Subject: Flat strain wave reducer for our small arm joints

Hello,

We build small robot arms for laboratories and schools, and sell them through dealers. When a joint fails, the dealer swaps the reducer on a bench with hand tools. It must therefore arrive complete, greased and needing no adjustment. We need an ultra-thin strain wave gear reducer, size 8, nominally 30:1. One count either way is fine, because the drive stores the exact ratio. We plan 1,500 a year.

It sits in a 40 mm H7 bore and may be 12 mm high and weigh 65 g. Some housings carry it from below on eight M2 bolts. Others hold it by its output-side rim with eight M2 screws. Both use a 36 mm circle. The link fits over a 30 mm pilot, with eight M1.6 screws on a 26.3 mm circle and four 2 mm dowels on 27.3 mm. Our hollow rotor has a 7 mm spigot and four M1.6 positions on a 10 mm circle, threaded on some motors and plain on others. Cables run through the spigot. The rotor's own bearings take thrust.

Output torque is 0.9 N m rated and 1.8 N m peak, at starts and stops. The motor gives 0.05 N m continuously, at 3,500 rpm on average and 8,500 at most. The link has no other support: the reducer must carry 1,290 N pressing toward its mounting face, plus a 4 N m tilting moment, at rest. Backlash should stay under 2 arc minutes. We want 5,000 hours at rated torque and average speed.

Joints work indoors in light dust and reach 70 °C. Our covers close the middle of the joint, but not the gap around the output.

We can pay €150 a unit. A small precision gear and bearing workshop will make it. Its standard gear-cutting tools go down to module 0.3, and there is money for one special gear-cutting tool, not two.

Regards,
Head of purchasing

The designer's answer:

**1. What the joint asks of 40 by 12 mm**

The reducer is also the joint's only bearing. Three loads matter: 1.8 N m of twist, 1,290 N of thrust with 4 N m of tilt, and the bending of the toothed tube twice per motor turn. Over 5,000 hours at 3,500 rpm that is 3,500 × 60 × 5,000 × 2 = 2.1 billion bends, so fatigue decides the tube.

**2. A hat around which the bearing fits**

The toothed tube, the flexspline, is a hat: its diaphragm turns outward to a flange clamped under the outer ring. The output bearing then lies around the tube and shares its height.

- A cup has an inward diaphragm. I want that at least half as wide as the 8.8 mm tube is long, so 4.4 mm. Inside the 9.6 mm bore radius that leaves 5.2 mm, and the 7 mm passage takes 3.5. No M1.6 screw fits in the remaining 1.7 mm with steel around it.
- A plain toothed band between two internal gears is flat, but needs a second internal tooth count and so a second special cutter. The budget allows one.

The flexspline stands still with 60 teeth, and the 62-tooth circular spline is the output. The ratio is 62/2 = 31:1, in the input's direction. Ideal input torque is 0.9/31 = 0.029 N m, so the 0.05 N m motor leaves 0.021 for losses.

**3. One row of crossed rollers, running in the rings themselves**

Two 25 × 32 × 4 mm ball bearings need 8 mm of height. At the 12 mm limit, the hat below (1.9 mm) and output flange above (2.3 mm) leave 7.8. One row of crossed rollers takes thrust both ways and tilt.

I use 36 rollers, 1.5 × 1.4 mm, on a 29.3 mm circle. Half of them carry thrust: 1,290/(18 × sin 45°) = 101 N each. Tilt adds 4,000/(9 × 14.65 × sin 45°) = 43 N at the worst roller. Over 0.94 mm of real contact, 144 N gives about 2,700 MPa, against the 4,000 at which raceways begin to dent.

The grooves are ground directly into the two 100Cr6 rings. Only 1.15 mm lies between the outer groove and the bolt holes, too little for a separate bearing ring and its seat. It is still twice the 0.5 mm hard skin.

A split outer ring would let rollers in, but bearing play would depend on how a dealer tightens bolts. Instead they enter through a 2.5 mm radial hole in the inner ring. A plug closes it, and its flanks are ground while it is pinned in that ring.

**4. Teeth from the hob that the shop owns**

The special cutter is a broach for the circular spline, whose curved spaces no catalogue tool cuts. The flexspline must then use a standard module 0.3 hob. I shift it out by 3.95 × 0.3 = 1.185 mm, which puts 60 teeth on a 20.3 mm tip diameter. An 8 mm shank hob clears the diaphragm: even with its centre 5.7 mm up, at the foot of the teeth's taper, its edge is at 1.7 mm and the diaphragm at 1.5.

The cam springs the rim by 0.25 mm over the balls. There, on the long axis, the teeth enter 10.40 − 10.125 = 0.275 mm; on the short axis they clear by 0.225. More spring would raise bending stress in proportion.

So short a hat cones. Deflection grows with height above the diaphragm, from about 0.21 mm at the inner tooth end to 0.30 at the open end. The hob therefore sinks 0.03 mm per millimetre toward the open end, to spread contact over the 2.6 mm width.

**5. A tube thin enough to bend, strong enough to twist**

The wall is 0.1 mm and the diaphragm 0.08, swelling to 0.11 at the 0.5 mm knee. At peak torque the wall's shear is 1,800/(2π × 9.65² × 0.1) = 31 MPa, so bending governs and thin is right. Teeth taper into the tube over 2 mm, avoiding a step at their roots.

The steel is 42CrMo4 tube, quenched and tempered before cutting. Heating a 0.1 mm wall afterwards would distort it.

**6. Wave generator and backlash**

The €150 ceiling decides that the flexible ball bearing is bought complete, 14.2 × 19.2 × 2.6 mm: flexible rings would need a grinding line of their own. It is bonded to an oval hub of 303 stainless, which needs neither hardening nor plating.

Cams are gauged into classes of 0.002 mm of rise. With flanks at 31.5°, one class changes backlash by 2 × 0.002 × tan 31.5°/10.2 = 0.00024 rad, or 0.8 arc minutes. Choosing a class is cheaper than tightening every tooth tolerance.

**7. Faces toward housing, link and motor**

- **Housing:** eight notches sink M2 bolt heads, and eight M2 threads lie midway between them for rim mounting. In that case four M1.6 screws alone hold the flexspline. At 0.15 N m each clamps about 470 N; friction gives 4 × 470 × 0.15 = 280 N, against 1.8/0.018 = 100 N.
- **Link:** its eight screws pass through the circular spline into the inner ring. Four more hold the unit together when no link is fitted, with heads 0.2 mm below the face.
- **Motor:** four threaded and four plain holes suit both rotor types. Screws in the plain holes have heads above 10.5 mm, so the link needs an opening over them, which the buyer has yet to confirm. The 7 mm bore stays clear for the cable spigot; the unit has no wiring.
- **Dust:** a lip seal closes the gap around the output. O-rings seal the flange and spline joints. The tooth ends and wave bearing are open and rely on the joint's covers.

**8. How the pieces are made**

- Outer and inner ring: turned from tube, drilled and tapped, raceway hardened and ground.
- Plug: turned, hardened, then ground in its ring; they stay a pair.
- Separators: moulded acetal, because 54,000 a year repay a mould.
- Circular spline: turned from tempered tube, pocketed, drilled, broached right through.
- Flexspline: bore, holes and fits finished while thick, then hobbed and thinned on a mandrel.
- Hub: turned slug, with oval, bore and holes milled in one set-up so that they agree.
- Bought: rollers, wave bearing, seal, O-rings, screws and spring pin.

**9. Order of assembly and service**

1. Nest the inner ring in the outer. Feed rollers and separators through the hole, each roller turned a quarter against the last.
2. Fit the plug on a removable pin, grease, check drag, then press in the spring pin.
3. Press in the lip seal. Lay in the flange O-ring, raise the flexspline from below and fit its four screws.
4. Bond the wave bearing to a hub of the class that suits this pair of gears. Slide both in from above, with a nest backing the knee.
5. Grease the teeth (the wave bearing comes greased), and lay in the upper O-ring. Turn the circular spline until both lobes find their spaces, lower it and fit four screws crosswise.
6. Run both ways; measure starting torque and backlash.

The dealer replaces the whole unit. The roller bearing isn't meant to be reopened.

**10. Check against the brief**

- 40 mm bore, pilots and all hole patterns: met, by 40 h7, 30 h6 and 7 H7 fits, M2 on 36 mm, M1.6 on 26.3 and 10, and dowels on 27.3.
- Height 12 mm: met, 10.5, or 11.9 with 1.6 mm cap heads on the hub.
- Mass 65 g: estimated at 57, to be weighed.
- Ratio: met, 31:1, within the one count allowed.
- 1,290 N with 4 N m: met by calculation, about 2,700 MPa at the worst roller. With rim mounting, the worst M2 screw takes 1,290/8 + 4,000/(4 × 18) = 217 N, against 2.07 × 640 = 1,325 N at yield in class 8.8.
- Rated and peak torque: to be tested. Tooth roots are the weak spot, at an estimated 423 MPa rated and 514 peak; peak is for starts and stops only. The roots' fatigue margin, notch included, must be worked out before release, and the roots broadened if it is short.
- 0.05 N m motor: to be tested; losses may take 0.021.
- 3,500 and 8,500 rpm: to be tested.
- 5,000 hours: to be tested, the wave bearing included. The knee has an estimated margin of only 1.15 if the wave generator pushes with 8 N, and rotor bearings can't keep that reaction off it: the push must be calculated, and the knee reshaped if it is higher.
- Backlash under 2 arc minutes: to be tested, with cam classes to correct it.
- 70 °C: separators keep about 0.5 mm of free track; grease to be tested.
- Dust: lip seal at the output, to be tested. Notches leave only 0.35 mm of wall beside its seat. Whether that stays round in machining is still to be worked out; if not, narrower notches must thicken it.
- Cables: met, as the spigot has the hub's 7 mm bore to itself.
- Complete, greased, no adjustment: open until the buyer confirms a rotor seat at 6.1 mm, which puts the hub's top face at 10.3 mm, because nothing in the unit fixes that height.
- One special gear cutter: the broach is the only one, but the workshop must confirm that its standard module 0.3 hob is an 8 mm shank type.
- €150: not costed; parts and hours at 1,500 a year have to be added up first. The bought wave bearing, standard hob, soft hub and cam classes serve it.

design.py (build123d, millimetres) builds the pieces and their assembly, and ends with product, the parts list, where each made piece names the folder of its shop programs. Its other words: bodies: what moves as one, the first standing still; joins: how the copies of a body hold; joints: a tree, each at 0 in the pose drawn; flexible: thin and springy; couples: gears, screws, belts and cables; order: each copy with the way it comes from, and how far; show: about six seconds of the product at work; hosted: borne by the machine named in part_of; planet: wheels on a carrier; bends: pressed aside as the other moves; part_of: the larger machine; yearly: how many are made in a year; spec: the ratings, loads, sizes and flows of such a product.

FILE: design.py
"""Ultra-thin hat-type strain wave reducer, size 8, 30:1, with a crossed roller output bearing.

The outer ring and the flexspline stand still. The oval cam turns inside the flexspline, and the
circular spline, which has two teeth more, follows it at one 31st of its speed. Every piece but the
fasteners, rolling elements and O-rings has its origin where the axis meets the mounting face.
"""

from math import atan, cos, degrees, hypot, pi, radians, sin, sqrt, tan

from build123d import *


# Heights above the mounting face, and edge breaks
FLANGE_T = 1.2
RING_TOP = 8.5
SPLINE_TOP = 10.5
RIM_TOP = 10.3
EDGE = 0.15
FINE_EDGE = 0.1
LEAD_IN = 0.3
SHORT_LEAD_IN = 0.2

# Threads: diameter, pitch
M1_6, M1_6_PITCH = 1.6, 0.35
M2, M2_PITCH = 2.0, 0.4
DRILL_POINT = 140

# Gearing. The flexspline is sprung by DEFLECTION over the balls, and cones: 0.21 at the inner end of its teeth, 0.30 at the open end
FLEX_TEETH = 60
SPLINE_TEETH = 62
RATIO = SPLINE_TEETH / (SPLINE_TEETH - FLEX_TEETH)
DEFLECTION = 0.25
MODULE = 0.3
PRESSURE_ANGLE = 20
HOB_CORNER_R = 0.2 * MODULE
SHIFT = 3.95  # over the balls
FLEX_TIP_D = 20.3
TOOTH_THINNING = 0.1  # the hob cuts each space this much wider: the rim bends only between its teeth, and needs broad roots
# Lead relief: the hob sinks toward the open end, which undoes the coning, so that the teeth bear over their whole width
LEAD_TAPER = 0.03
LEAD_CROWN = 0.01
# The circular spline's flanks are two arcs, tangent at a waist, that follow the path of the sprung teeth: diameter and width of a space
SPLINE_TIP_D, SPACE_MOUTH = 20.25, 0.528
WAIST_D, SPACE_WAIST = 20.45, 0.371
FLANK_END_D, SPACE_END = 20.9, 0.078
WAIST_ANGLE = 31.5
SPLINE_ROOT_D = 20.95
TOOTH_LEAD_IN = 0.4

# Outer ring: the housing pilot is 40 h7, for eight M2 bolts or eight M2 screws on a 36 circle
RING_D = 40.0
BOLT_CIRCLE = 36.0
BOLTS = 8
BOLT_HOLE_D = 2.2
NOTCH_W = 4.3
NOTCH_DEPTH = 2.7
NOTCH_FILLET = 0.3
TAP_ANGLE = 180 / BOLTS
RING_THREAD_L = 3.2
RING_DRILL_L = 4.4
RING_BORE = 29.6
SEAL_SEAT_D = 31.0
SEAL_Z = 6.3
REBATE_DEPTH = 0.7

# Crossed roller bearing: the rollers come in size classes, and the class that takes up RACE_PLAY is fitted
RACE_D = 29.3
RACE_Z = 3.7
CASE_DEPTH = 0.5  # the bolt holes and threads of both rings stay twice as far from their raceway as this skin goes
ROLLERS = 36
ROLLER_D = 1.5
ROLLER_L = 1.4
ROLLER_EDGE = 0.1
RACE_PLAY = 0.01
VEE = (ROLLER_D + RACE_PLAY) / sqrt(2)
RELIEF_W = 0.5
RELIEF = VEE + 0.03
TRACK_PLAY = 0.7  # what rollers and separators leave free of the track; the last separator is trimmed to keep it
LAST_SEPARATOR = 1.5  # degrees off the loading hole, so that the first roller lies clear of it
SEPARATOR_D = 1.4
SEPARATOR_LEAN = 180 / ROLLERS  # it lies flat on both its rollers, which are skew to each other
ROLLER_PITCH = RACE_D * sin(pi / ROLLERS) * cos(radians(SEPARATOR_LEAN))  # from axis to axis, square to both
SEPARATOR_L = ROLLER_PITCH - (ROLLER_D + RACE_PLAY) - TRACK_PLAY / ROLLERS
GREASE_POCKET_D = 0.5
GREASE_POCKET_DEPTH = 0.2

# Inner ring and its loading plug
INNER_D = 29.0
INNER_BORE = 22.5
INNER_BOTTOM = 1.9
INNER_TOP = 8.2
INNER_THREAD_L = 2.3
INNER_DRILL_L = 2.9
PLUG_HOLE_D = 2.5
PLUG_D = PLUG_HOLE_D - 0.01
PLUG_BACK = 11.3
PLUG_RELIEF_ANGLE = 60
PLUG_RELIEF = RACE_D / 2 - VEE + RELIEF_W / 2 * (1 - 1 / tan(radians(PLUG_RELIEF_ANGLE / 2)))
PIN_D = 1.0
PIN_L = 4.0
PIN_R = 12.4
PIN_SUNK = 0.05
PIN_HOLE_L = 4.4

# Seals
SEAL_W = 1.6
SEAL_WALL = 0.3
SEAL_PRESS = 0.1
LIP_PRESS = 0.2
CORD = 0.5
GLAND_W = 0.7
GLAND_DEPTH = 0.4
FLANGE_O_RING_BORE = 32.0

# Circular spline: the output pilot is 30 h6, for eight M1.6 screws and four 2 h6 slip dowels
SPLINE_D = 30.0
SPLINE_CIRCLE = 26.3
SPLINE_HOLE_D = 1.7
DOWEL_CIRCLE = 27.3
DOWEL_D = 2.0
SPLINE_HOLES = 16
POCKET_W = 3.2
POCKET_DEPTH = 1.0
PILOT_D = INNER_BORE - 0.02
PILOT_L = 1.3
SPLINE_PLACES = [k * 360 / SPLINE_HOLES for k in range(SPLINE_HOLES)]
SCREW_ANGLES, DOWEL_ANGLES, BOLT_ANGLES = SPLINE_PLACES[::4], SPLINE_PLACES[2::4], SPLINE_PLACES[1::2]
PLUG_ANGLE = DOWEL_ANGLES[0]  # under a dowel hole, where the inner ring has no thread

# Flexspline. The diaphragm is wide and thin, and swells toward the knee, where the wave bends it most
FLANGE_D = 39.8
FLEX_BORE = 19.2
RIM_LEAD_IN = 0.05
WALL = 0.1
TOOTH_W = 2.6
TOOTH_RUN_OUT = 2.0  # teeth and rim taper into the tube over this length, so that their roots end at no step
KNEE_R = 0.5
KNEE_T = 0.11
KNEE_TAPER_L = 1.0
DIAPHRAGM_T = 0.08
SPIGOT_SEAT_D = 33.0
SPIGOT_D = SPIGOT_SEAT_D - 0.02
SPIGOT_EDGE = 0.05
DIAPHRAGM_Z = FLANGE_T + REBATE_DEPTH - GLAND_DEPTH
RECESS_D = 32.2
RECESS_FILLET = 0.3
FLANGE_SCREWS = 4
FLANGE_SCREW_ANGLE = TAP_ANGLE / 2
FLANGE_HOLE_D = 1.8
COUNTERBORE_D = 2.6
COUNTERBORE_DEPTH = 0.6
FLANGE_THREAD_L = 3.0
FLANGE_DRILL_L = 3.6

# Wave generator: oval sizes are mean diameters, and the long axis is the piece's x; the input bore is 7 H7
CAM_D = 14.2
GLUE_GAP = 0.02
HUB_BORE = 7.0
HUB_CIRCLE = 10.0
HUB_HOLES = 4
HUB_HOLE_D = 1.8
HUB_TOP = 10.3
HUB_L = 4.2
COLLAR_D = 15.0
BEARING_W = 2.6
BEARING_PLAY = 0.01
BEARING_TOP = 10.2
BEARING_BOTTOM = BEARING_TOP - BEARING_W
BALL_Z = BEARING_TOP - BEARING_W / 2
BALLS = 21
BALL_D = 1.8
BALL_CIRCLE = 16.7
GROOVE_R = 0.51 * BALL_D
INNER_SHOULDER_D = 15.2
OUTER_SHOULDER_D = 18.3
CAGE_T = 0.7
CAGE_BACK = 0.4
CAGE_PRONG = 0.45
POCKET_PLAY = 0.05
GREASE_TOP = BEARING_TOP - 0.1
GREASE_TROUGH_R = 0.9
BALL_CAP = 0.2
# Cams are gauged into classes of 0.002 in rise, each worth 0.8 minutes of arc; the class that leaves under one minute of backlash is fitted
CAM_RISE = DEFLECTION + (GLUE_GAP + BEARING_PLAY) / 2
OVAL_OFFSET = 2 * CAM_RISE / (2 - sqrt(2))

# Screws M1.6 to JCIS 10-70, with pan heads of type 3 in the circular spline and of type 1 in the flange
SPLINE_HEAD_D, SPLINE_HEAD_H = 2.8, 0.8
SPLINE_SCREW_L = 3.0
FLANGE_HEAD_D, FLANGE_HEAD_H = 2.4, 0.5
FLANGE_SCREW_L = 3.0
CROSS_W = 0.4
CROSS_DEPTH = 0.8

INPUT_ANGLE = -20
OUTPUT_ANGLE = 5 * 360 / SPLINE_TEETH + INPUT_ANGLE / RATIO


def polar(r, angle):
    return r * cos(radians(angle)), r * sin(radians(angle))


def on_circle(d, angles):
    return [polar(d / 2, a) for a in angles]


def spaced(count, start=0):
    return [start + k * 360 / count for k in range(count)]


def oval_arcs(d):
    """Centre, radius and middle angle of the four arcs of an oval that is as long as a circle of diameter d."""
    ends, sides = d / 2 + CAM_RISE - OVAL_OFFSET, d / 2 - CAM_RISE + OVAL_OFFSET
    return [((OVAL_OFFSET, 0), ends, 0), ((0, -OVAL_OFFSET), sides, 90), ((-OVAL_OFFSET, 0), ends, 180), ((0, OVAL_OFFSET), sides, 270)]


def oval(d):
    with BuildSketch(mode=Mode.PRIVATE) as sketch:
        with BuildLine():
            for centre, radius, middle in oval_arcs(d):
                CenterArc(centre, radius, middle - 45, 90)
        make_face()
    return sketch.sketch.face()


def ball_centres():
    path = oval(BALL_CIRCLE).outer_wire()
    return [path.position_at(k / BALLS) + Vector(0, 0, BALL_Z) for k in range(BALLS)]


def blind_hole(d, depth):
    """A hole down from the origin that ends in the drill's point."""
    with BuildPart(mode=Mode.PRIVATE) as hole:
        with BuildSketch(Plane.XZ):
            Polygon((0, 0), (0, -depth - d / 2 / tan(radians(DRILL_POINT / 2))), (d / 2, -depth), (d / 2, 0), align=None)
        revolve(axis=Axis.Z)
    return hole.part


def tapped_hole(d, pitch, thread, drilled):
    """A blind thread down from the origin, with its mouth chamfered and the tap drill running on below it."""
    with BuildPart(mode=Mode.PRIVATE) as hole:
        add(blind_hole(d - pitch, drilled))
        Cylinder(d / 2, thread, align=(Align.CENTER, Align.CENTER, Align.MAX))
        Cone(d / 2, d / 2 + EDGE, EDGE, align=(Align.CENTER, Align.CENTER, Align.MAX))
    return hole.part


def vee(side, land_r):
    """Raceway from its lower to its upper edge, with the wheel's relief at the apex; side is 1 outside the rollers, -1 inside."""
    r, half = RACE_D / 2, RELIEF_W / 2
    mouth = VEE - side * (land_r - r)
    lower = [(land_r, -mouth), (r + side * (VEE - half), -half), (r + side * RELIEF, -half)]
    return [(x, RACE_Z + z) for x, z in lower] + [(x, RACE_Z - z) for x, z in reversed(lower)]


def make_outer_ring():
    rebate_z = FLANGE_T + REBATE_DEPTH
    with BuildPart() as ring:
        with BuildSketch(Plane.XZ) as section:
            Polygon(
                (SPIGOT_SEAT_D / 2, FLANGE_T), (RING_D / 2, FLANGE_T), (RING_D / 2, RING_TOP), (SEAL_SEAT_D / 2, RING_TOP),
                (SEAL_SEAT_D / 2, SEAL_Z), (RING_BORE / 2, SEAL_Z), *reversed(vee(1, RING_BORE / 2)),
                (RING_BORE / 2, rebate_z), (SPIGOT_SEAT_D / 2, rebate_z), align=None,
            )
            levels = section.vertices().group_by(Axis.Y)
            chamfer(levels[-1] + [levels[0].sort_by(Axis.X)[-1]], EDGE)
            # Clears the radius that the wheel leaves at the foot of the flexspline's spigot
            chamfer(section.vertices().sort_by_distance((SPIGOT_SEAT_D / 2, FLANGE_T))[0], FINE_EDGE)
        revolve(axis=Axis.Z)
        with BuildPart(mode=Mode.PRIVATE) as notch:
            with BuildSketch(Plane.XY.offset(RING_TOP)):
                SlotCenterToCenter(RING_D - BOLT_CIRCLE, NOTCH_W)
            extrude(amount=-NOTCH_DEPTH)
            fillet(notch.edges().group_by(Axis.Z)[0], NOTCH_FILLET)
        with PolarLocations(RING_D / 2, BOLTS):
            add(notch.part, mode=Mode.SUBTRACT)
        with Locations((0, 0, RING_TOP - NOTCH_DEPTH)), PolarLocations(BOLT_CIRCLE / 2, BOLTS):
            CounterSinkHole(BOLT_HOLE_D / 2, BOLT_HOLE_D / 2 + EDGE, RING_TOP, 90)
        with Locations((0, 0, RING_TOP)), PolarLocations(BOLT_CIRCLE / 2, BOLTS, TAP_ANGLE):
            add(tapped_hole(M2, M2_PITCH, RING_THREAD_L, RING_DRILL_L), mode=Mode.SUBTRACT)
        # Threads for the flange screws
        with Locations((0, 0, FLANGE_T)), PolarLocations(BOLT_CIRCLE / 2, FLANGE_SCREWS, FLANGE_SCREW_ANGLE):
            add(tapped_hole(M1_6, M1_6_PITCH, FLANGE_THREAD_L, FLANGE_DRILL_L), rotation=(180, 0, 0), mode=Mode.SUBTRACT)
    return ring.part


def make_inner_ring():
    gland_r, gland_z = INNER_BORE / 2 + GLAND_W, INNER_TOP - GLAND_DEPTH
    with BuildPart() as ring:
        with BuildSketch(Plane.XZ) as section:
            Polygon(
                (INNER_BORE / 2, INNER_BOTTOM), (INNER_D / 2, INNER_BOTTOM), *vee(-1, INNER_D / 2), (INNER_D / 2, INNER_TOP),
                (gland_r, INNER_TOP), (gland_r, gland_z), (INNER_BORE / 2, gland_z), align=None,
            )
            levels = section.vertices().group_by(Axis.Y)
            chamfer(levels[0] + [levels[-1].sort_by(Axis.X)[-1]], LEAD_IN)
        revolve(axis=Axis.Z)
        with Locations((0, 0, INNER_TOP)), Locations(*on_circle(SPLINE_CIRCLE, [a - PLUG_ANGLE for a in SCREW_ANGLES + BOLT_ANGLES])):
            add(tapped_hole(M1_6, M1_6_PITCH, INNER_THREAD_L, INNER_DRILL_L), mode=Mode.SUBTRACT)
        # The rollers are fed through this hole, from the bore
        with BuildSketch(Plane.YZ):
            with Locations((0, RACE_Z)):
                Circle(PLUG_HOLE_D / 2)
        extrude(amount=INNER_D, mode=Mode.SUBTRACT)
        with Locations((PIN_R, 0, INNER_BOTTOM)):
            add(blind_hole(PIN_D, PIN_HOLE_L), rotation=(180, 0, 0), mode=Mode.SUBTRACT)
    return ring.part


def make_loading_plug():
    """Its flanks are ground while it is pinned in its ring, so the raceway runs across it without a step; the two stay a pair.

    A long pin that can be drawn holds it until the bearing runs true, and then the spring pin shuts it for life.
    """
    apex = RACE_D / 2 - VEE
    foot = apex + RELIEF_W / 2
    with BuildPart() as plug:
        with BuildSketch(Plane.YZ.offset(PLUG_BACK)):
            with Locations((0, RACE_Z)):
                Circle(PLUG_D / 2)
        extrude(amount=INNER_D / 2 - PLUG_BACK)
        chamfer(plug.edges().filter_by(GeomType.CIRCLE).sort_by(Axis.X)[-1], SHORT_LEAD_IN)
        with BuildSketch(Plane.XZ):
            Polygon((apex, RACE_Z), (apex + PLUG_D, RACE_Z - PLUG_D), (apex + PLUG_D, RACE_Z + PLUG_D), align=None)
        revolve(axis=Axis.Z, mode=Mode.SUBTRACT)
        with BuildSketch(Plane.XZ):
            Polygon((PLUG_RELIEF, RACE_Z), (foot, RACE_Z - RELIEF_W / 2), (foot, RACE_Z + RELIEF_W / 2), align=None)
        extrude(amount=PLUG_D, both=True, mode=Mode.SUBTRACT)
        with Locations((PIN_R, 0, RACE_Z)):
            Hole(PIN_D / 2)
    return plug.part


def make_roller():
    with BuildPart() as roller:
        Cylinder(ROLLER_D / 2, ROLLER_L)
        fillet(roller.edges().filter_by(GeomType.CIRCLE), ROLLER_EDGE)
    return roller.part


def make_separator():
    with BuildPart() as separator:
        Cylinder(SEPARATOR_D / 2, SEPARATOR_L)
        for face in separator.faces().filter_by(Axis.Z):
            with Locations(face):
                Hole(GREASE_POCKET_D / 2, GREASE_POCKET_DEPTH)
    return separator.part


def spline_space():
    """Flanks and root of one space of the circular spline, on the x axis, from mouth to mouth."""
    mouth, waist, end = (Vector(polar(d / 2, degrees(width / d))) for d, width in ((SPLINE_TIP_D, SPACE_MOUTH), (WAIST_D, SPACE_WAIST), (FLANK_END_D, SPACE_END)))
    outward = Vector(polar(1, degrees(SPACE_WAIST / WAIST_D) - WAIST_ANGLE))
    with BuildLine(mode=Mode.PRIVATE) as space:
        TangentArc(waist, mouth, tangent=-outward)
        TangentArc(waist, end, tangent=outward)
        mirror(about=Plane.XZ)
        ThreePointArc(end, (SPLINE_ROOT_D / 2, 0), (end.X, -end.Y))
    return space.wire()


def make_circular_spline():
    pilot_z, tip_r = INNER_TOP - PILOT_L, SPLINE_TIP_D / 2
    flanks = spline_space()
    with BuildPart() as spline:
        with BuildSketch(Plane.XZ) as section:
            Polygon(
                (tip_r, pilot_z), (PILOT_D / 2, pilot_z), (PILOT_D / 2, INNER_TOP), (SPLINE_D / 2, INNER_TOP),
                (SPLINE_D / 2, SPLINE_TOP), (tip_r, SPLINE_TOP), align=None,
            )
            chamfer(section.vertices().group_by(Axis.X)[-1], EDGE)
            for corner, size in (((PILOT_D / 2, pilot_z), LEAD_IN), ((tip_r, pilot_z), TOOTH_LEAD_IN)):
                chamfer(section.vertices().sort_by_distance(corner)[0], size)
        revolve(axis=Axis.Z)
        with BuildSketch(Plane.XY.offset(SPLINE_TOP)):
            with PolarLocations(SPLINE_D / 2, len(SCREW_ANGLES)):
                SlotCenterToCenter(SPLINE_D - SPLINE_CIRCLE, POCKET_W)
        extrude(amount=-POCKET_DEPTH, mode=Mode.SUBTRACT)
        with Locations(*on_circle(SPLINE_CIRCLE, SCREW_ANGLES)):
            Hole(SPLINE_HOLE_D / 2)
        for circle, angles, d in ((SPLINE_CIRCLE, BOLT_ANGLES, SPLINE_HOLE_D), (DOWEL_CIRCLE, DOWEL_ANGLES, DOWEL_D)):
            with Locations((0, 0, SPLINE_TOP)), Locations(*on_circle(circle, angles)):
                CounterSinkHole(d / 2, d / 2 + FINE_EDGE, SPLINE_TOP, 90)
        with BuildSketch(mode=Mode.PRIVATE) as space:
            with BuildLine():
                add(flanks)
                Line(flanks @ 0, flanks @ 1)
            make_face()
        # A tooth stands on the x axis
        with BuildSketch():
            Circle(tip_r)
            with PolarLocations(0, SPLINE_TEETH, 180 / SPLINE_TEETH):
                add(space.sketch)
        extrude(amount=SPLINE_TOP, dir=(0, 0, 1), mode=Mode.SUBTRACT)
    return spline.part


def shift_at(z):
    """Profile shift of the flexspline's teeth at height z, with their lead relief."""
    return SHIFT - (LEAD_TAPER * (z - BALL_Z) + LEAD_CROWN * (2 * (z - BALL_Z) / TOOTH_W) ** 2) / MODULE


def flank_points(z):
    """Flank of the flexspline's space on the x axis, from its root to just past the tip, as the hob's corner and then its straight edge roll it out."""
    cutting_r, angle, shift = MODULE * FLEX_TEETH / 2, radians(PRESSURE_ANGLE), MODULE * shift_at(z)
    corner_x = MODULE * (pi / 4 - 1.25 * tan(angle)) - HOB_CORNER_R * tan(pi / 4 - angle / 2)
    corner_y = shift - 1.25 * MODULE + HOB_CORNER_R
    tip_y = (sqrt((FLEX_TIP_D / 2 + MODULE / 10) ** 2 - (cutting_r * cos(angle)) ** 2) - cutting_r * sin(angle)) * sin(angle)
    # Points of the hob's tooth, each with the angle of its normal
    hob = [(corner_x + HOB_CORNER_R * cos(a), corner_y - HOB_CORNER_R * sin(a), a) for a in map(radians, (90, 65, 48, 36, 28, 23, PRESSURE_ANGLE))]
    hob.append((MODULE * pi / 4 + (tip_y - shift) * tan(angle), tip_y, angle))
    return [polar(hypot(cutting_r + y, y / tan(a)), degrees((x + TOOTH_THINNING / 2 + y / tan(a)) / cutting_r - atan(y / tan(a) / (cutting_r + y)))) for x, y, a in hob]


def make_flexspline():
    # In use the wave generator springs the rim out by DEFLECTION on its long axis, into full mesh, and in on its
    # short axis, clear of the circular spline; it is drawn unsprung, round as it is turned and hobbed
    bore_r, tube_r, tip_r = FLEX_BORE / 2, FLEX_BORE / 2 + WALL, FLEX_TIP_D / 2
    teeth_z, under_z, knee_r = RIM_TOP - TOOTH_W, DIAPHRAGM_Z - DIAPHRAGM_T, tube_r + KNEE_R
    with BuildPart() as hat:
        with BuildSketch(Plane.XZ) as section:
            with BuildLine():
                over = CenterArc((knee_r, DIAPHRAGM_Z + KNEE_R), KNEE_R, 180, 90)
                under = CenterArc((knee_r, DIAPHRAGM_Z - KNEE_T + KNEE_R + WALL), KNEE_R + WALL, 180, 90)
                root = CenterArc((RECESS_D / 2 - RECESS_FILLET, under_z - RECESS_FILLET), RECESS_FILLET, 0, 90)
                Polyline(over @ 0, (tube_r, teeth_z - TOOTH_RUN_OUT), (tip_r, teeth_z), (tip_r, RIM_TOP), (bore_r, RIM_TOP), under @ 0)
                Polyline(under @ 1, (knee_r + KNEE_TAPER_L, under_z), root @ 1)
                Polyline(root @ 0, (RECESS_D / 2, 0), (FLANGE_D / 2, 0), (FLANGE_D / 2, FLANGE_T), (SPIGOT_D / 2, FLANGE_T), (SPIGOT_D / 2, DIAPHRAGM_Z), over @ 1)
            make_face()
            for corner in ((FLANGE_D / 2, 0), (FLANGE_D / 2, FLANGE_T), (tip_r, RIM_TOP)):
                chamfer(section.vertices().sort_by_distance(corner)[0], EDGE)
            for corner, size in (((SPIGOT_D / 2, DIAPHRAGM_Z), SPIGOT_EDGE), ((bore_r, RIM_TOP), RIM_LEAD_IN)):
                chamfer(section.vertices().sort_by_distance(corner)[0], size)
        revolve(axis=Axis.Z)
        with PolarLocations(BOLT_CIRCLE / 2, BOLTS):
            Hole(BOLT_HOLE_D / 2)
        with PolarLocations(BOLT_CIRCLE / 2, FLANGE_SCREWS, FLANGE_SCREW_ANGLE), Locations(Rot(180, 0, 0)):
            CounterBoreHole(FLANGE_HOLE_D / 2, COUNTERBORE_D / 2, COUNTERBORE_DEPTH, FLANGE_T)
        with BuildPart(mode=Mode.PRIVATE) as space:
            for z in (teeth_z - TOOTH_RUN_OUT, BALL_Z, RIM_TOP + EDGE):
                with BuildSketch(Plane.XY.offset(z)):
                    with BuildLine():
                        flanks = [Spline(*[(x, side * y) for x, y in flank_points(z)]) for side in (1, -1)]
                        for end in (0, 1):
                            Line(flanks[0] @ end, flanks[1] @ end)
                    make_face()
            loft()
        with PolarLocations(0, FLEX_TEETH):
            add(space.part, mode=Mode.SUBTRACT)
    return hat.part


def make_cam_hub():
    with BuildPart() as hub:
        with BuildSketch(Plane.XY.offset(HUB_TOP - HUB_L)):
            add(oval(COLLAR_D))
        extrude(amount=HUB_L - (HUB_TOP - BEARING_BOTTOM))
        with BuildSketch(Plane.XY.offset(BEARING_BOTTOM)):
            add(oval(CAM_D - GLUE_GAP))
        extrude(amount=HUB_TOP - BEARING_BOTTOM)
        chamfer(hub.edges().group_by(Axis.Z)[-1], LEAD_IN)
        Hole(HUB_BORE / 2)
        chamfer(hub.edges().filter_by(GeomType.CIRCLE).sort_by(SortBy.RADIUS)[:2], EDGE)
        with Locations((0, 0, HUB_TOP)):
            with PolarLocations(HUB_CIRCLE / 2, HUB_HOLES):
                CounterSinkHole(M1_6 / 2, M1_6 / 2 + EDGE, HUB_L, 90)
            with PolarLocations(HUB_CIRCLE / 2, HUB_HOLES, 180 / HUB_HOLES):
                CounterSinkHole(HUB_HOLE_D / 2, HUB_HOLE_D / 2 + FINE_EDGE, HUB_L, 90)
    return hub.part


def oval_groove(d, z, r):
    """A ring of round section, radius r, whose middle follows the oval d at height z."""
    with BuildPart(mode=Mode.PRIVATE) as groove:
        for centre, radius, middle in oval_arcs(d):
            with BuildSketch(Plane((*centre, z), x_dir=polar(1, middle - 45), z_dir=polar(1, middle - 135))):
                with Locations((radius, 0)):
                    Circle(r)
            revolve(axis=Axis((*centre, 0), (0, 0, 1)), revolution_arc=90)
    return groove.part


def make_wave_bearing_inner_ring():
    """Oval, as it sits on the cam."""
    with BuildPart() as ring:
        with BuildSketch(Plane.XY.offset(BEARING_BOTTOM)):
            add(oval(INNER_SHOULDER_D))
            add(oval(CAM_D), mode=Mode.SUBTRACT)
        extrude(amount=BEARING_W)
        add(oval_groove(BALL_CIRCLE - BALL_D + 2 * GROOVE_R, BALL_Z, GROOVE_R), mode=Mode.SUBTRACT)
    return ring.part


def make_wave_bearing_outer_ring():
    # It flexes with the flexspline as the balls pass, and is drawn unsprung like it
    with BuildPart() as ring:
        with BuildSketch(Plane.XZ) as section:
            with Locations((OUTER_SHOULDER_D / 2, BEARING_BOTTOM)):
                Rectangle((FLEX_BORE - BEARING_PLAY - OUTER_SHOULDER_D) / 2, BEARING_W, align=Align.MIN)
            # This lead-in and the rim's own spring the flexspline open as the wave generator goes in
            chamfer(section.vertices().sort_by_distance((FLEX_BORE / 2, BEARING_BOTTOM))[0], LEAD_IN)
            with Locations(((BALL_CIRCLE + BALL_D) / 2 - GROOVE_R, BALL_Z)):
                Circle(GROOVE_R, mode=Mode.SUBTRACT)
        revolve(axis=Axis.Z)
    return ring.part


def make_wave_bearing_ball():
    with BuildPart() as ball:
        Sphere(BALL_D / 2)
    return ball.part


def make_wave_bearing_cage():
    """A crown: its back lies under the balls and its prongs snap over them."""
    back_z = BALL_Z - BALL_D / 2 - CAGE_BACK
    with BuildPart() as cage:
        with BuildSketch(Plane.XY.offset(back_z)):
            add(oval(BALL_CIRCLE + CAGE_T))
            add(oval(BALL_CIRCLE - CAGE_T), mode=Mode.SUBTRACT)
        extrude(amount=BALL_Z + CAGE_PRONG - back_z)
        with Locations(*ball_centres()):
            Sphere(BALL_D / 2 + POCKET_PLAY, mode=Mode.SUBTRACT)
    return cage.part


def make_wave_bearing_grease():
    """The wave bearing's fill: it stands up both rings and leaves the crowns of the balls bare. Teeth and rollers carry a film of the same grease."""
    with BuildPart() as grease:
        with BuildSketch(Plane.XY.offset(BEARING_BOTTOM)):
            Circle(OUTER_SHOULDER_D / 2)
            add(oval(INNER_SHOULDER_D), mode=Mode.SUBTRACT)
        extrude(amount=GREASE_TOP - BEARING_BOTTOM)
        with BuildSketch(Plane.XY.offset(BEARING_BOTTOM)):
            add(oval(BALL_CIRCLE + CAGE_T))
            add(oval(BALL_CIRCLE - CAGE_T), mode=Mode.SUBTRACT)
        extrude(amount=BEARING_W / 2 + CAGE_PRONG, mode=Mode.SUBTRACT)
        add(oval_groove(BALL_CIRCLE, BALL_Z + BALL_D / 2 - BALL_CAP + GREASE_TROUGH_R, GREASE_TROUGH_R), mode=Mode.SUBTRACT)
        with Locations(*ball_centres()):
            Sphere(BALL_D / 2 + POCKET_PLAY / 2, mode=Mode.SUBTRACT)
    return grease.part


def make_lip_seal():
    """A U-section whose heel is pressed into the outer ring and whose lip runs on the inner ring."""
    outer_r, land_r, top = SEAL_SEAT_D / 2 + SEAL_PRESS, INNER_D / 2, SEAL_Z + SEAL_W
    lip_r = land_r - LIP_PRESS
    with BuildPart() as seal:
        with BuildSketch(Plane.XZ):
            Polygon(
                (outer_r, SEAL_Z), (outer_r, top), (land_r + LIP_PRESS, top), (lip_r, SEAL_Z + 2 * SEAL_WALL), (lip_r + SEAL_WALL, SEAL_Z + SEAL_WALL),
                (land_r + 1.5 * SEAL_WALL, top - SEAL_WALL), (outer_r - SEAL_WALL, top - SEAL_WALL), (outer_r - SEAL_WALL, SEAL_Z), align=None,
            )
        revolve(axis=Axis.Z)
    return seal.part


def o_ring(bore):
    with BuildPart() as ring:
        Torus((bore + CORD) / 2, CORD / 2)
    return ring.part


def make_spline_o_ring():
    return o_ring(INNER_BORE)


def make_flange_o_ring():
    return o_ring(FLANGE_O_RING_BORE)


def cross_recess(length):
    """Cross recess PH0, down from the origin."""
    with BuildPart(mode=Mode.PRIVATE) as recess:
        Cone(CROSS_W, length / 2, CROSS_DEPTH, align=(Align.CENTER, Align.CENTER, Align.MAX))
        with BuildSketch():
            Rectangle(length + CROSS_W, CROSS_W)
            Rectangle(CROSS_W, length + CROSS_W)
        extrude(amount=-CROSS_DEPTH, mode=Mode.INTERSECT)
    return recess.part


def pan_screw(head_d, head_h, length):
    with BuildPart() as screw:
        Cylinder(head_d / 2, head_h, align=(Align.CENTER, Align.CENTER, Align.MIN))
        fillet(screw.edges().sort_by(Axis.Z)[-1], head_h / 2)
        Cylinder(M1_6 / 2, length, align=(Align.CENTER, Align.CENTER, Align.MAX))
        chamfer(screw.edges().sort_by(Axis.Z)[0], M1_6_PITCH / 2)
        with Locations((0, 0, head_h)):
            add(cross_recess(head_d * 2 / 3), mode=Mode.SUBTRACT)
    return screw.part


def make_spline_screw():
    return pan_screw(SPLINE_HEAD_D, SPLINE_HEAD_H, SPLINE_SCREW_L)


def make_flange_screw():
    return pan_screw(FLANGE_HEAD_D, FLANGE_HEAD_H, FLANGE_SCREW_L)


def make_plug_pin():
    with BuildPart() as pin:
        with BuildSketch():
            Circle(PIN_D / 2)
            Circle(0.3 * PIN_D, mode=Mode.SUBTRACT)
            Rectangle(PIN_D, 0.1 * PIN_D, align=(Align.MIN, Align.CENTER), mode=Mode.SUBTRACT)
        extrude(amount=PIN_L)
    return pin.part


PLUG_AT = OUTPUT_ANGLE + PLUG_ANGLE
SEPARATOR_ANGLES = spaced(ROLLERS, PLUG_AT - LAST_SEPARATOR)
ROLLER_ANGLES = [a + 180 / ROLLERS for a in SEPARATOR_ANGLES]

if __name__ == "__main__":
    cam, output, loading = Rot(0, 0, INPUT_ANGLE), Rot(0, 0, OUTPUT_ANGLE), Rot(0, 0, PLUG_AT)
    roller, separator, ball = make_roller(), make_separator(), make_wave_bearing_ball()
    spline_screw, flange_screw = make_spline_screw(), make_flange_screw()
    race = Pos(RACE_D / 2, 0, RACE_Z)
    assembly = Compound(children=[
        Location() * make_outer_ring(),  # Outer ring-1
        loading * make_inner_ring(),  # Inner ring-1
        *[Rot(0, 0, a) * race * Rot(0, 45 * (-1) ** k, 0) * roller for k, a in enumerate(ROLLER_ANGLES)],  # Roller
        *[Rot(0, 0, a) * race * Rot(90 - SEPARATOR_LEAN * (-1) ** k, 0, 0) * separator for k, a in enumerate(SEPARATOR_ANGLES)],  # Separator
        loading * make_loading_plug(),  # Loading plug-1
        loading * Pos(PIN_R, 0, INNER_BOTTOM + PIN_SUNK) * make_plug_pin(),  # Plug pin-1
        Location() * make_lip_seal(),  # Lip seal-1
        Pos(0, 0, INNER_TOP - GLAND_DEPTH / 2) * make_spline_o_ring(),  # Spline O-ring-1
        output * make_circular_spline(),  # Circular spline-1
        *[output * Rot(0, 0, a) * Pos(SPLINE_CIRCLE / 2, 0, SPLINE_TOP - POCKET_DEPTH) * spline_screw for a in SCREW_ANGLES],  # Spline screw
        Pos(0, 0, DIAPHRAGM_Z + GLAND_DEPTH / 2) * make_flange_o_ring(),  # Flange O-ring-1
        Location() * make_flexspline(),  # Flexspline-1
        *[Rot(0, 0, a) * Pos(BOLT_CIRCLE / 2, 0, COUNTERBORE_DEPTH) * Rot(180, 0, 0) * flange_screw for a in spaced(FLANGE_SCREWS, FLANGE_SCREW_ANGLE)],  # Flange screw
        cam * make_cam_hub(),  # Cam hub-1
        cam * make_wave_bearing_inner_ring(),  # Wave bearing inner ring-1
        *[cam * Pos(centre) * ball for centre in ball_centres()],  # Wave bearing ball
        cam * make_wave_bearing_cage(),  # Wave bearing cage-1
        Location() * make_wave_bearing_outer_ring(),  # Wave bearing outer ring-1
        cam * make_wave_bearing_grease(),  # Wave bearing grease-1
    ])


def copies(name, count):
    return [f"{name}-{k + 1}" for k in range(count)]


def bought_screw(head_type, length):
    return {
        "bought": f"cross-recessed pan head screw JCIS 10-70 type {head_type} M1.6x{length:g}, pre-coated with thread locker", "material": "bolt steel 23MnB4", "finish": "blackened steel",
        "threads": [{"male": True, "d": M1_6, "pitch": M1_6_PITCH, "from": [0, 0, 0], "to": [0, 0, -length]}],
    }


def feed(copy, angle):
    """A roller or separator is pushed out of a magazine, whose square bore keeps it at its angle, through the loading hole and round the raceway."""
    inward = [*polar(-RACE_D / 4, PLUG_AT), 0]
    step = {"put": [copy], "path": [inward, [0, 0, RING_TOP]]}
    if angle > PLUG_AT:
        step["turn"] = {"at": [0, 0, RACE_Z], "axis": UP, "angle": PLUG_AT - angle}
    return step


RATED_TORQUE, PEAK_TORQUE, INPUT_TORQUE, STATIC_LOAD = 0.9, 1.8, 0.05, 1290
# Turns of the roller set, and of a roller in it, for one turn of the output
ORBIT = (1 - ROLLER_D * cos(pi / 4) / RACE_D) / 2
SPIN = -2 * ORBIT * (1 - ORBIT) * RACE_D / ROLLER_D
UP, DOWN = [0, 0, 1], [0, 0, -1]
# A bearing maker sells it complete, in the gear maker's sizes, and its rings stand round until it goes on the cam
WAVE_BEARING = "flexible thin-section ball bearing 14.2 x 19.2 x 2.6, open, greased"
BALL_SET = ["Wave bearing inner ring-1", "Wave bearing cage-1", "Wave bearing grease-1", *copies("Wave bearing ball", BALLS)]
ROLLER_SET = sorted(zip(copies("Roller", ROLLERS) + copies("Separator", ROLLERS), ROLLER_ANGLES + SEPARATOR_ANGLES), key=lambda item: -item[1])

product = {
    "name": "Ultra-thin strain wave reducer, size 8, 30:1",
    "yearly": 1500,
    "part_of": "robot joint",
    "pieces": {
        "Outer ring": {"folder": "outer_ring", "material": "bearing steel 100Cr6", "finish": "blackened steel"},
        "Inner ring": {"folder": "inner_ring", "material": "bearing steel 100Cr6", "finish": "steel"},
        "Loading plug": {"folder": "loading_plug", "material": "bearing steel 100Cr6", "finish": "steel"},
        "Separator": {"folder": "separator", "material": "acetal (POM)", "finish": "white plastic"},
        "Circular spline": {"folder": "circular_spline", "material": "alloy steel 42CrMo4", "finish": "#a6a194 steel"},
        "Flexspline": {"folder": "flexspline", "material": "alloy steel 42CrMo4", "finish": "#bcbcc0 steel", "flexible": True},
        "Cam hub": {"folder": "cam_hub", "material": "stainless steel 303", "finish": "stainless steel"},
        "Roller": {"bought": f"cylindrical bearing roller {ROLLER_D:g} x {ROLLER_L:g}, grade 2", "material": "bearing steel 100Cr6", "finish": "steel"},
        "Wave bearing inner ring": {"bought": WAVE_BEARING, "material": "bearing steel 100Cr6", "finish": "steel"},
        "Wave bearing outer ring": {"bought": WAVE_BEARING, "material": "bearing steel 100Cr6", "finish": "steel", "flexible": True},
        "Wave bearing ball": {"bought": WAVE_BEARING, "material": "bearing steel 100Cr6", "finish": "chrome"},
        "Wave bearing cage": {"bought": WAVE_BEARING, "material": "PA6", "finish": "ivory plastic"},
        "Wave bearing grease": {"bought": WAVE_BEARING, "material": "lithium grease", "finish": "#8f9230 plastic", "grams": 0.1},
        "Plug pin": {"bought": f"spring pin ISO 8752 {PIN_D:g} x {PIN_L:g}", "material": "spring steel", "finish": "blackened steel"},
        "Lip seal": {"bought": "rotary lip seal 29 x 31 x 1.6, NBR", "material": "rubber NBR", "finish": "black rubber"},
        "Spline O-ring": {"bought": "ORING 22.5x0.5", "material": "rubber NBR"},
        "Flange O-ring": {"bought": "ORING 32x0.5", "material": "rubber NBR"},
        "Spline screw": bought_screw(3, SPLINE_SCREW_L),
        "Flange screw": bought_screw(1, FLANGE_SCREW_L),
    },
    "bodies": {
        "housing": ["Outer ring-1", "Flexspline-1", "Wave bearing outer ring-1", "Lip seal-1", "Flange O-ring-1", *copies("Flange screw", FLANGE_SCREWS)],
        "wave generator": ["Cam hub-1", *BALL_SET],
        "output": ["Circular spline-1", "Inner ring-1", "Loading plug-1", "Plug pin-1", "Spline O-ring-1", *copies("Spline screw", len(SCREW_ANGLES))],
        "roller set": copies("Separator", ROLLERS),
        **{roller: [roller] for roller in copies("Roller", ROLLERS)},
    },
    "joins": [
        # Sprung over the oval against the collar, and bonded with retaining compound
        ["Wave bearing inner ring-1", "Cam hub-1", "glue"],
        ["Lip seal-1", "Outer ring-1", "press"],
        ["Plug pin-1", "Inner ring-1", "press"],
    ],
    "joints": [
        # The hub is bolted to the host's rotor, whose bearings set its depth and take its thrust
        {"name": "input", "type": "hinge", "on": "housing", "moves": "wave generator", "at": [0, 0, BALL_Z], "axis": UP, "hosted": True},
        {"name": "output", "type": "hinge", "on": "housing", "moves": "output", "at": [0, 0, RACE_Z], "axis": UP},
        {"name": "rollers", "type": "hinge", "on": "housing", "moves": "roller set", "at": [0, 0, RACE_Z], "axis": UP},
        *[{"name": f"{roller} spin", "type": "hinge", "on": "roller set", "moves": roller, "at": [*polar(RACE_D / 2, a), RACE_Z], "axis": [*polar((-1) ** k, a), 1]}
          for k, (roller, a) in enumerate(zip(copies("Roller", ROLLERS), ROLLER_ANGLES))],
    ],
    "couples": [
        # The cam never touches the circular spline: it sends the standing flexspline's two zones of mesh round, and they walk the spline on
        {"follows": "output", "drive": "input", "ratio": 1 / RATIO, "between": ["Circular spline-1", "Cam hub-1"]},
        {"follows": "rollers", "drive": "output", "ratio": ORBIT, "between": ["Roller-1", "Outer ring-1"], "friction": True, "planet": True},
        *[{"follows": f"{roller} spin", "drive": "output", "ratio": SPIN, "between": [roller, "Inner ring-1"], "friction": True, "planet": True} for roller in copies("Roller", ROLLERS)],
    ],
    # The balls bend the wave bearing's outer ring, and that bends the flexspline into the circular spline
    "bends": [["Wave bearing outer ring-1", ball] for ball in copies("Wave bearing ball", BALLS)] + [["Flexspline-1", "Wave bearing outer ring-1"]],
    "order": [
        {"put": ["Outer ring-1"]},
        {"put": ["Inner ring-1"], "from": UP, "travel": 8},
        *[feed(copy, angle) for copy, angle in ROLLER_SET],
        {"put": ["Loading plug-1"], "path": [[*polar(-RACE_D / 4, PLUG_AT), 0], [0, 0, RING_TOP]]},
        {"put": ["Plug pin-1"], "from": DOWN, "travel": 8},
        {"put": ["Lip seal-1"], "from": UP, "travel": 12},
        {"put": ["Flange O-ring-1"], "from": DOWN, "travel": 5},
        {"put": ["Flexspline-1"], "from": DOWN, "travel": 12},
        {"put": copies("Flange screw", FLANGE_SCREWS), "from": DOWN, "travel": 18},
        {"group": "wave generator", "steps": [{"put": ["Cam hub-1"]}, {"put": [*BALL_SET, "Wave bearing outer ring-1"], "from": UP, "travel": 5}]},
        # A nest under the knee and the hub takes the push, and sets the wave generator's depth
        {"put": ["@wave generator"], "from": UP, "travel": 14},
        {"put": ["Spline O-ring-1"], "from": UP, "travel": 18},
        # The rim is now sprung oval; the circular spline is turned until both lobes find their spaces, and sinks over it
        {"put": ["Circular spline-1"], "from": UP, "travel": 22},
        {"put": copies("Spline screw", len(SCREW_ANGLES)), "from": UP, "travel": 28},
    ],
    "show": [
        {"move": {"input": 360}, "seconds": 2, "steady": True},
        {"move": {"input": 180 * RATIO}, "seconds": 4, "steady": True},
    ],
    "spec": {
        "size": [RING_D, RING_D, SPLINE_TOP],
        "grams": 57,
        "mates": [["Outer ring-1", f"PCD {BOLT_CIRCLE:g}"], ["Circular spline-1", f"PCD {SPLINE_CIRCLE:g}"], ["Cam hub-1", f"PCD {HUB_CIRCLE:g}"]],
        "work": [{"drive": "input", "by": "motor", "out": "output", "travel": 360 / RATIO, "newtons": 1000 * RATED_TORQUE, "rated": 1000 * INPUT_TORQUE}],
        "loads": [{"joint": "output", "newton_metres": PEAK_TORQUE}, {"on": "Circular spline-1", "newtons": STATIC_LOAD, "way": DOWN}],
    },
}
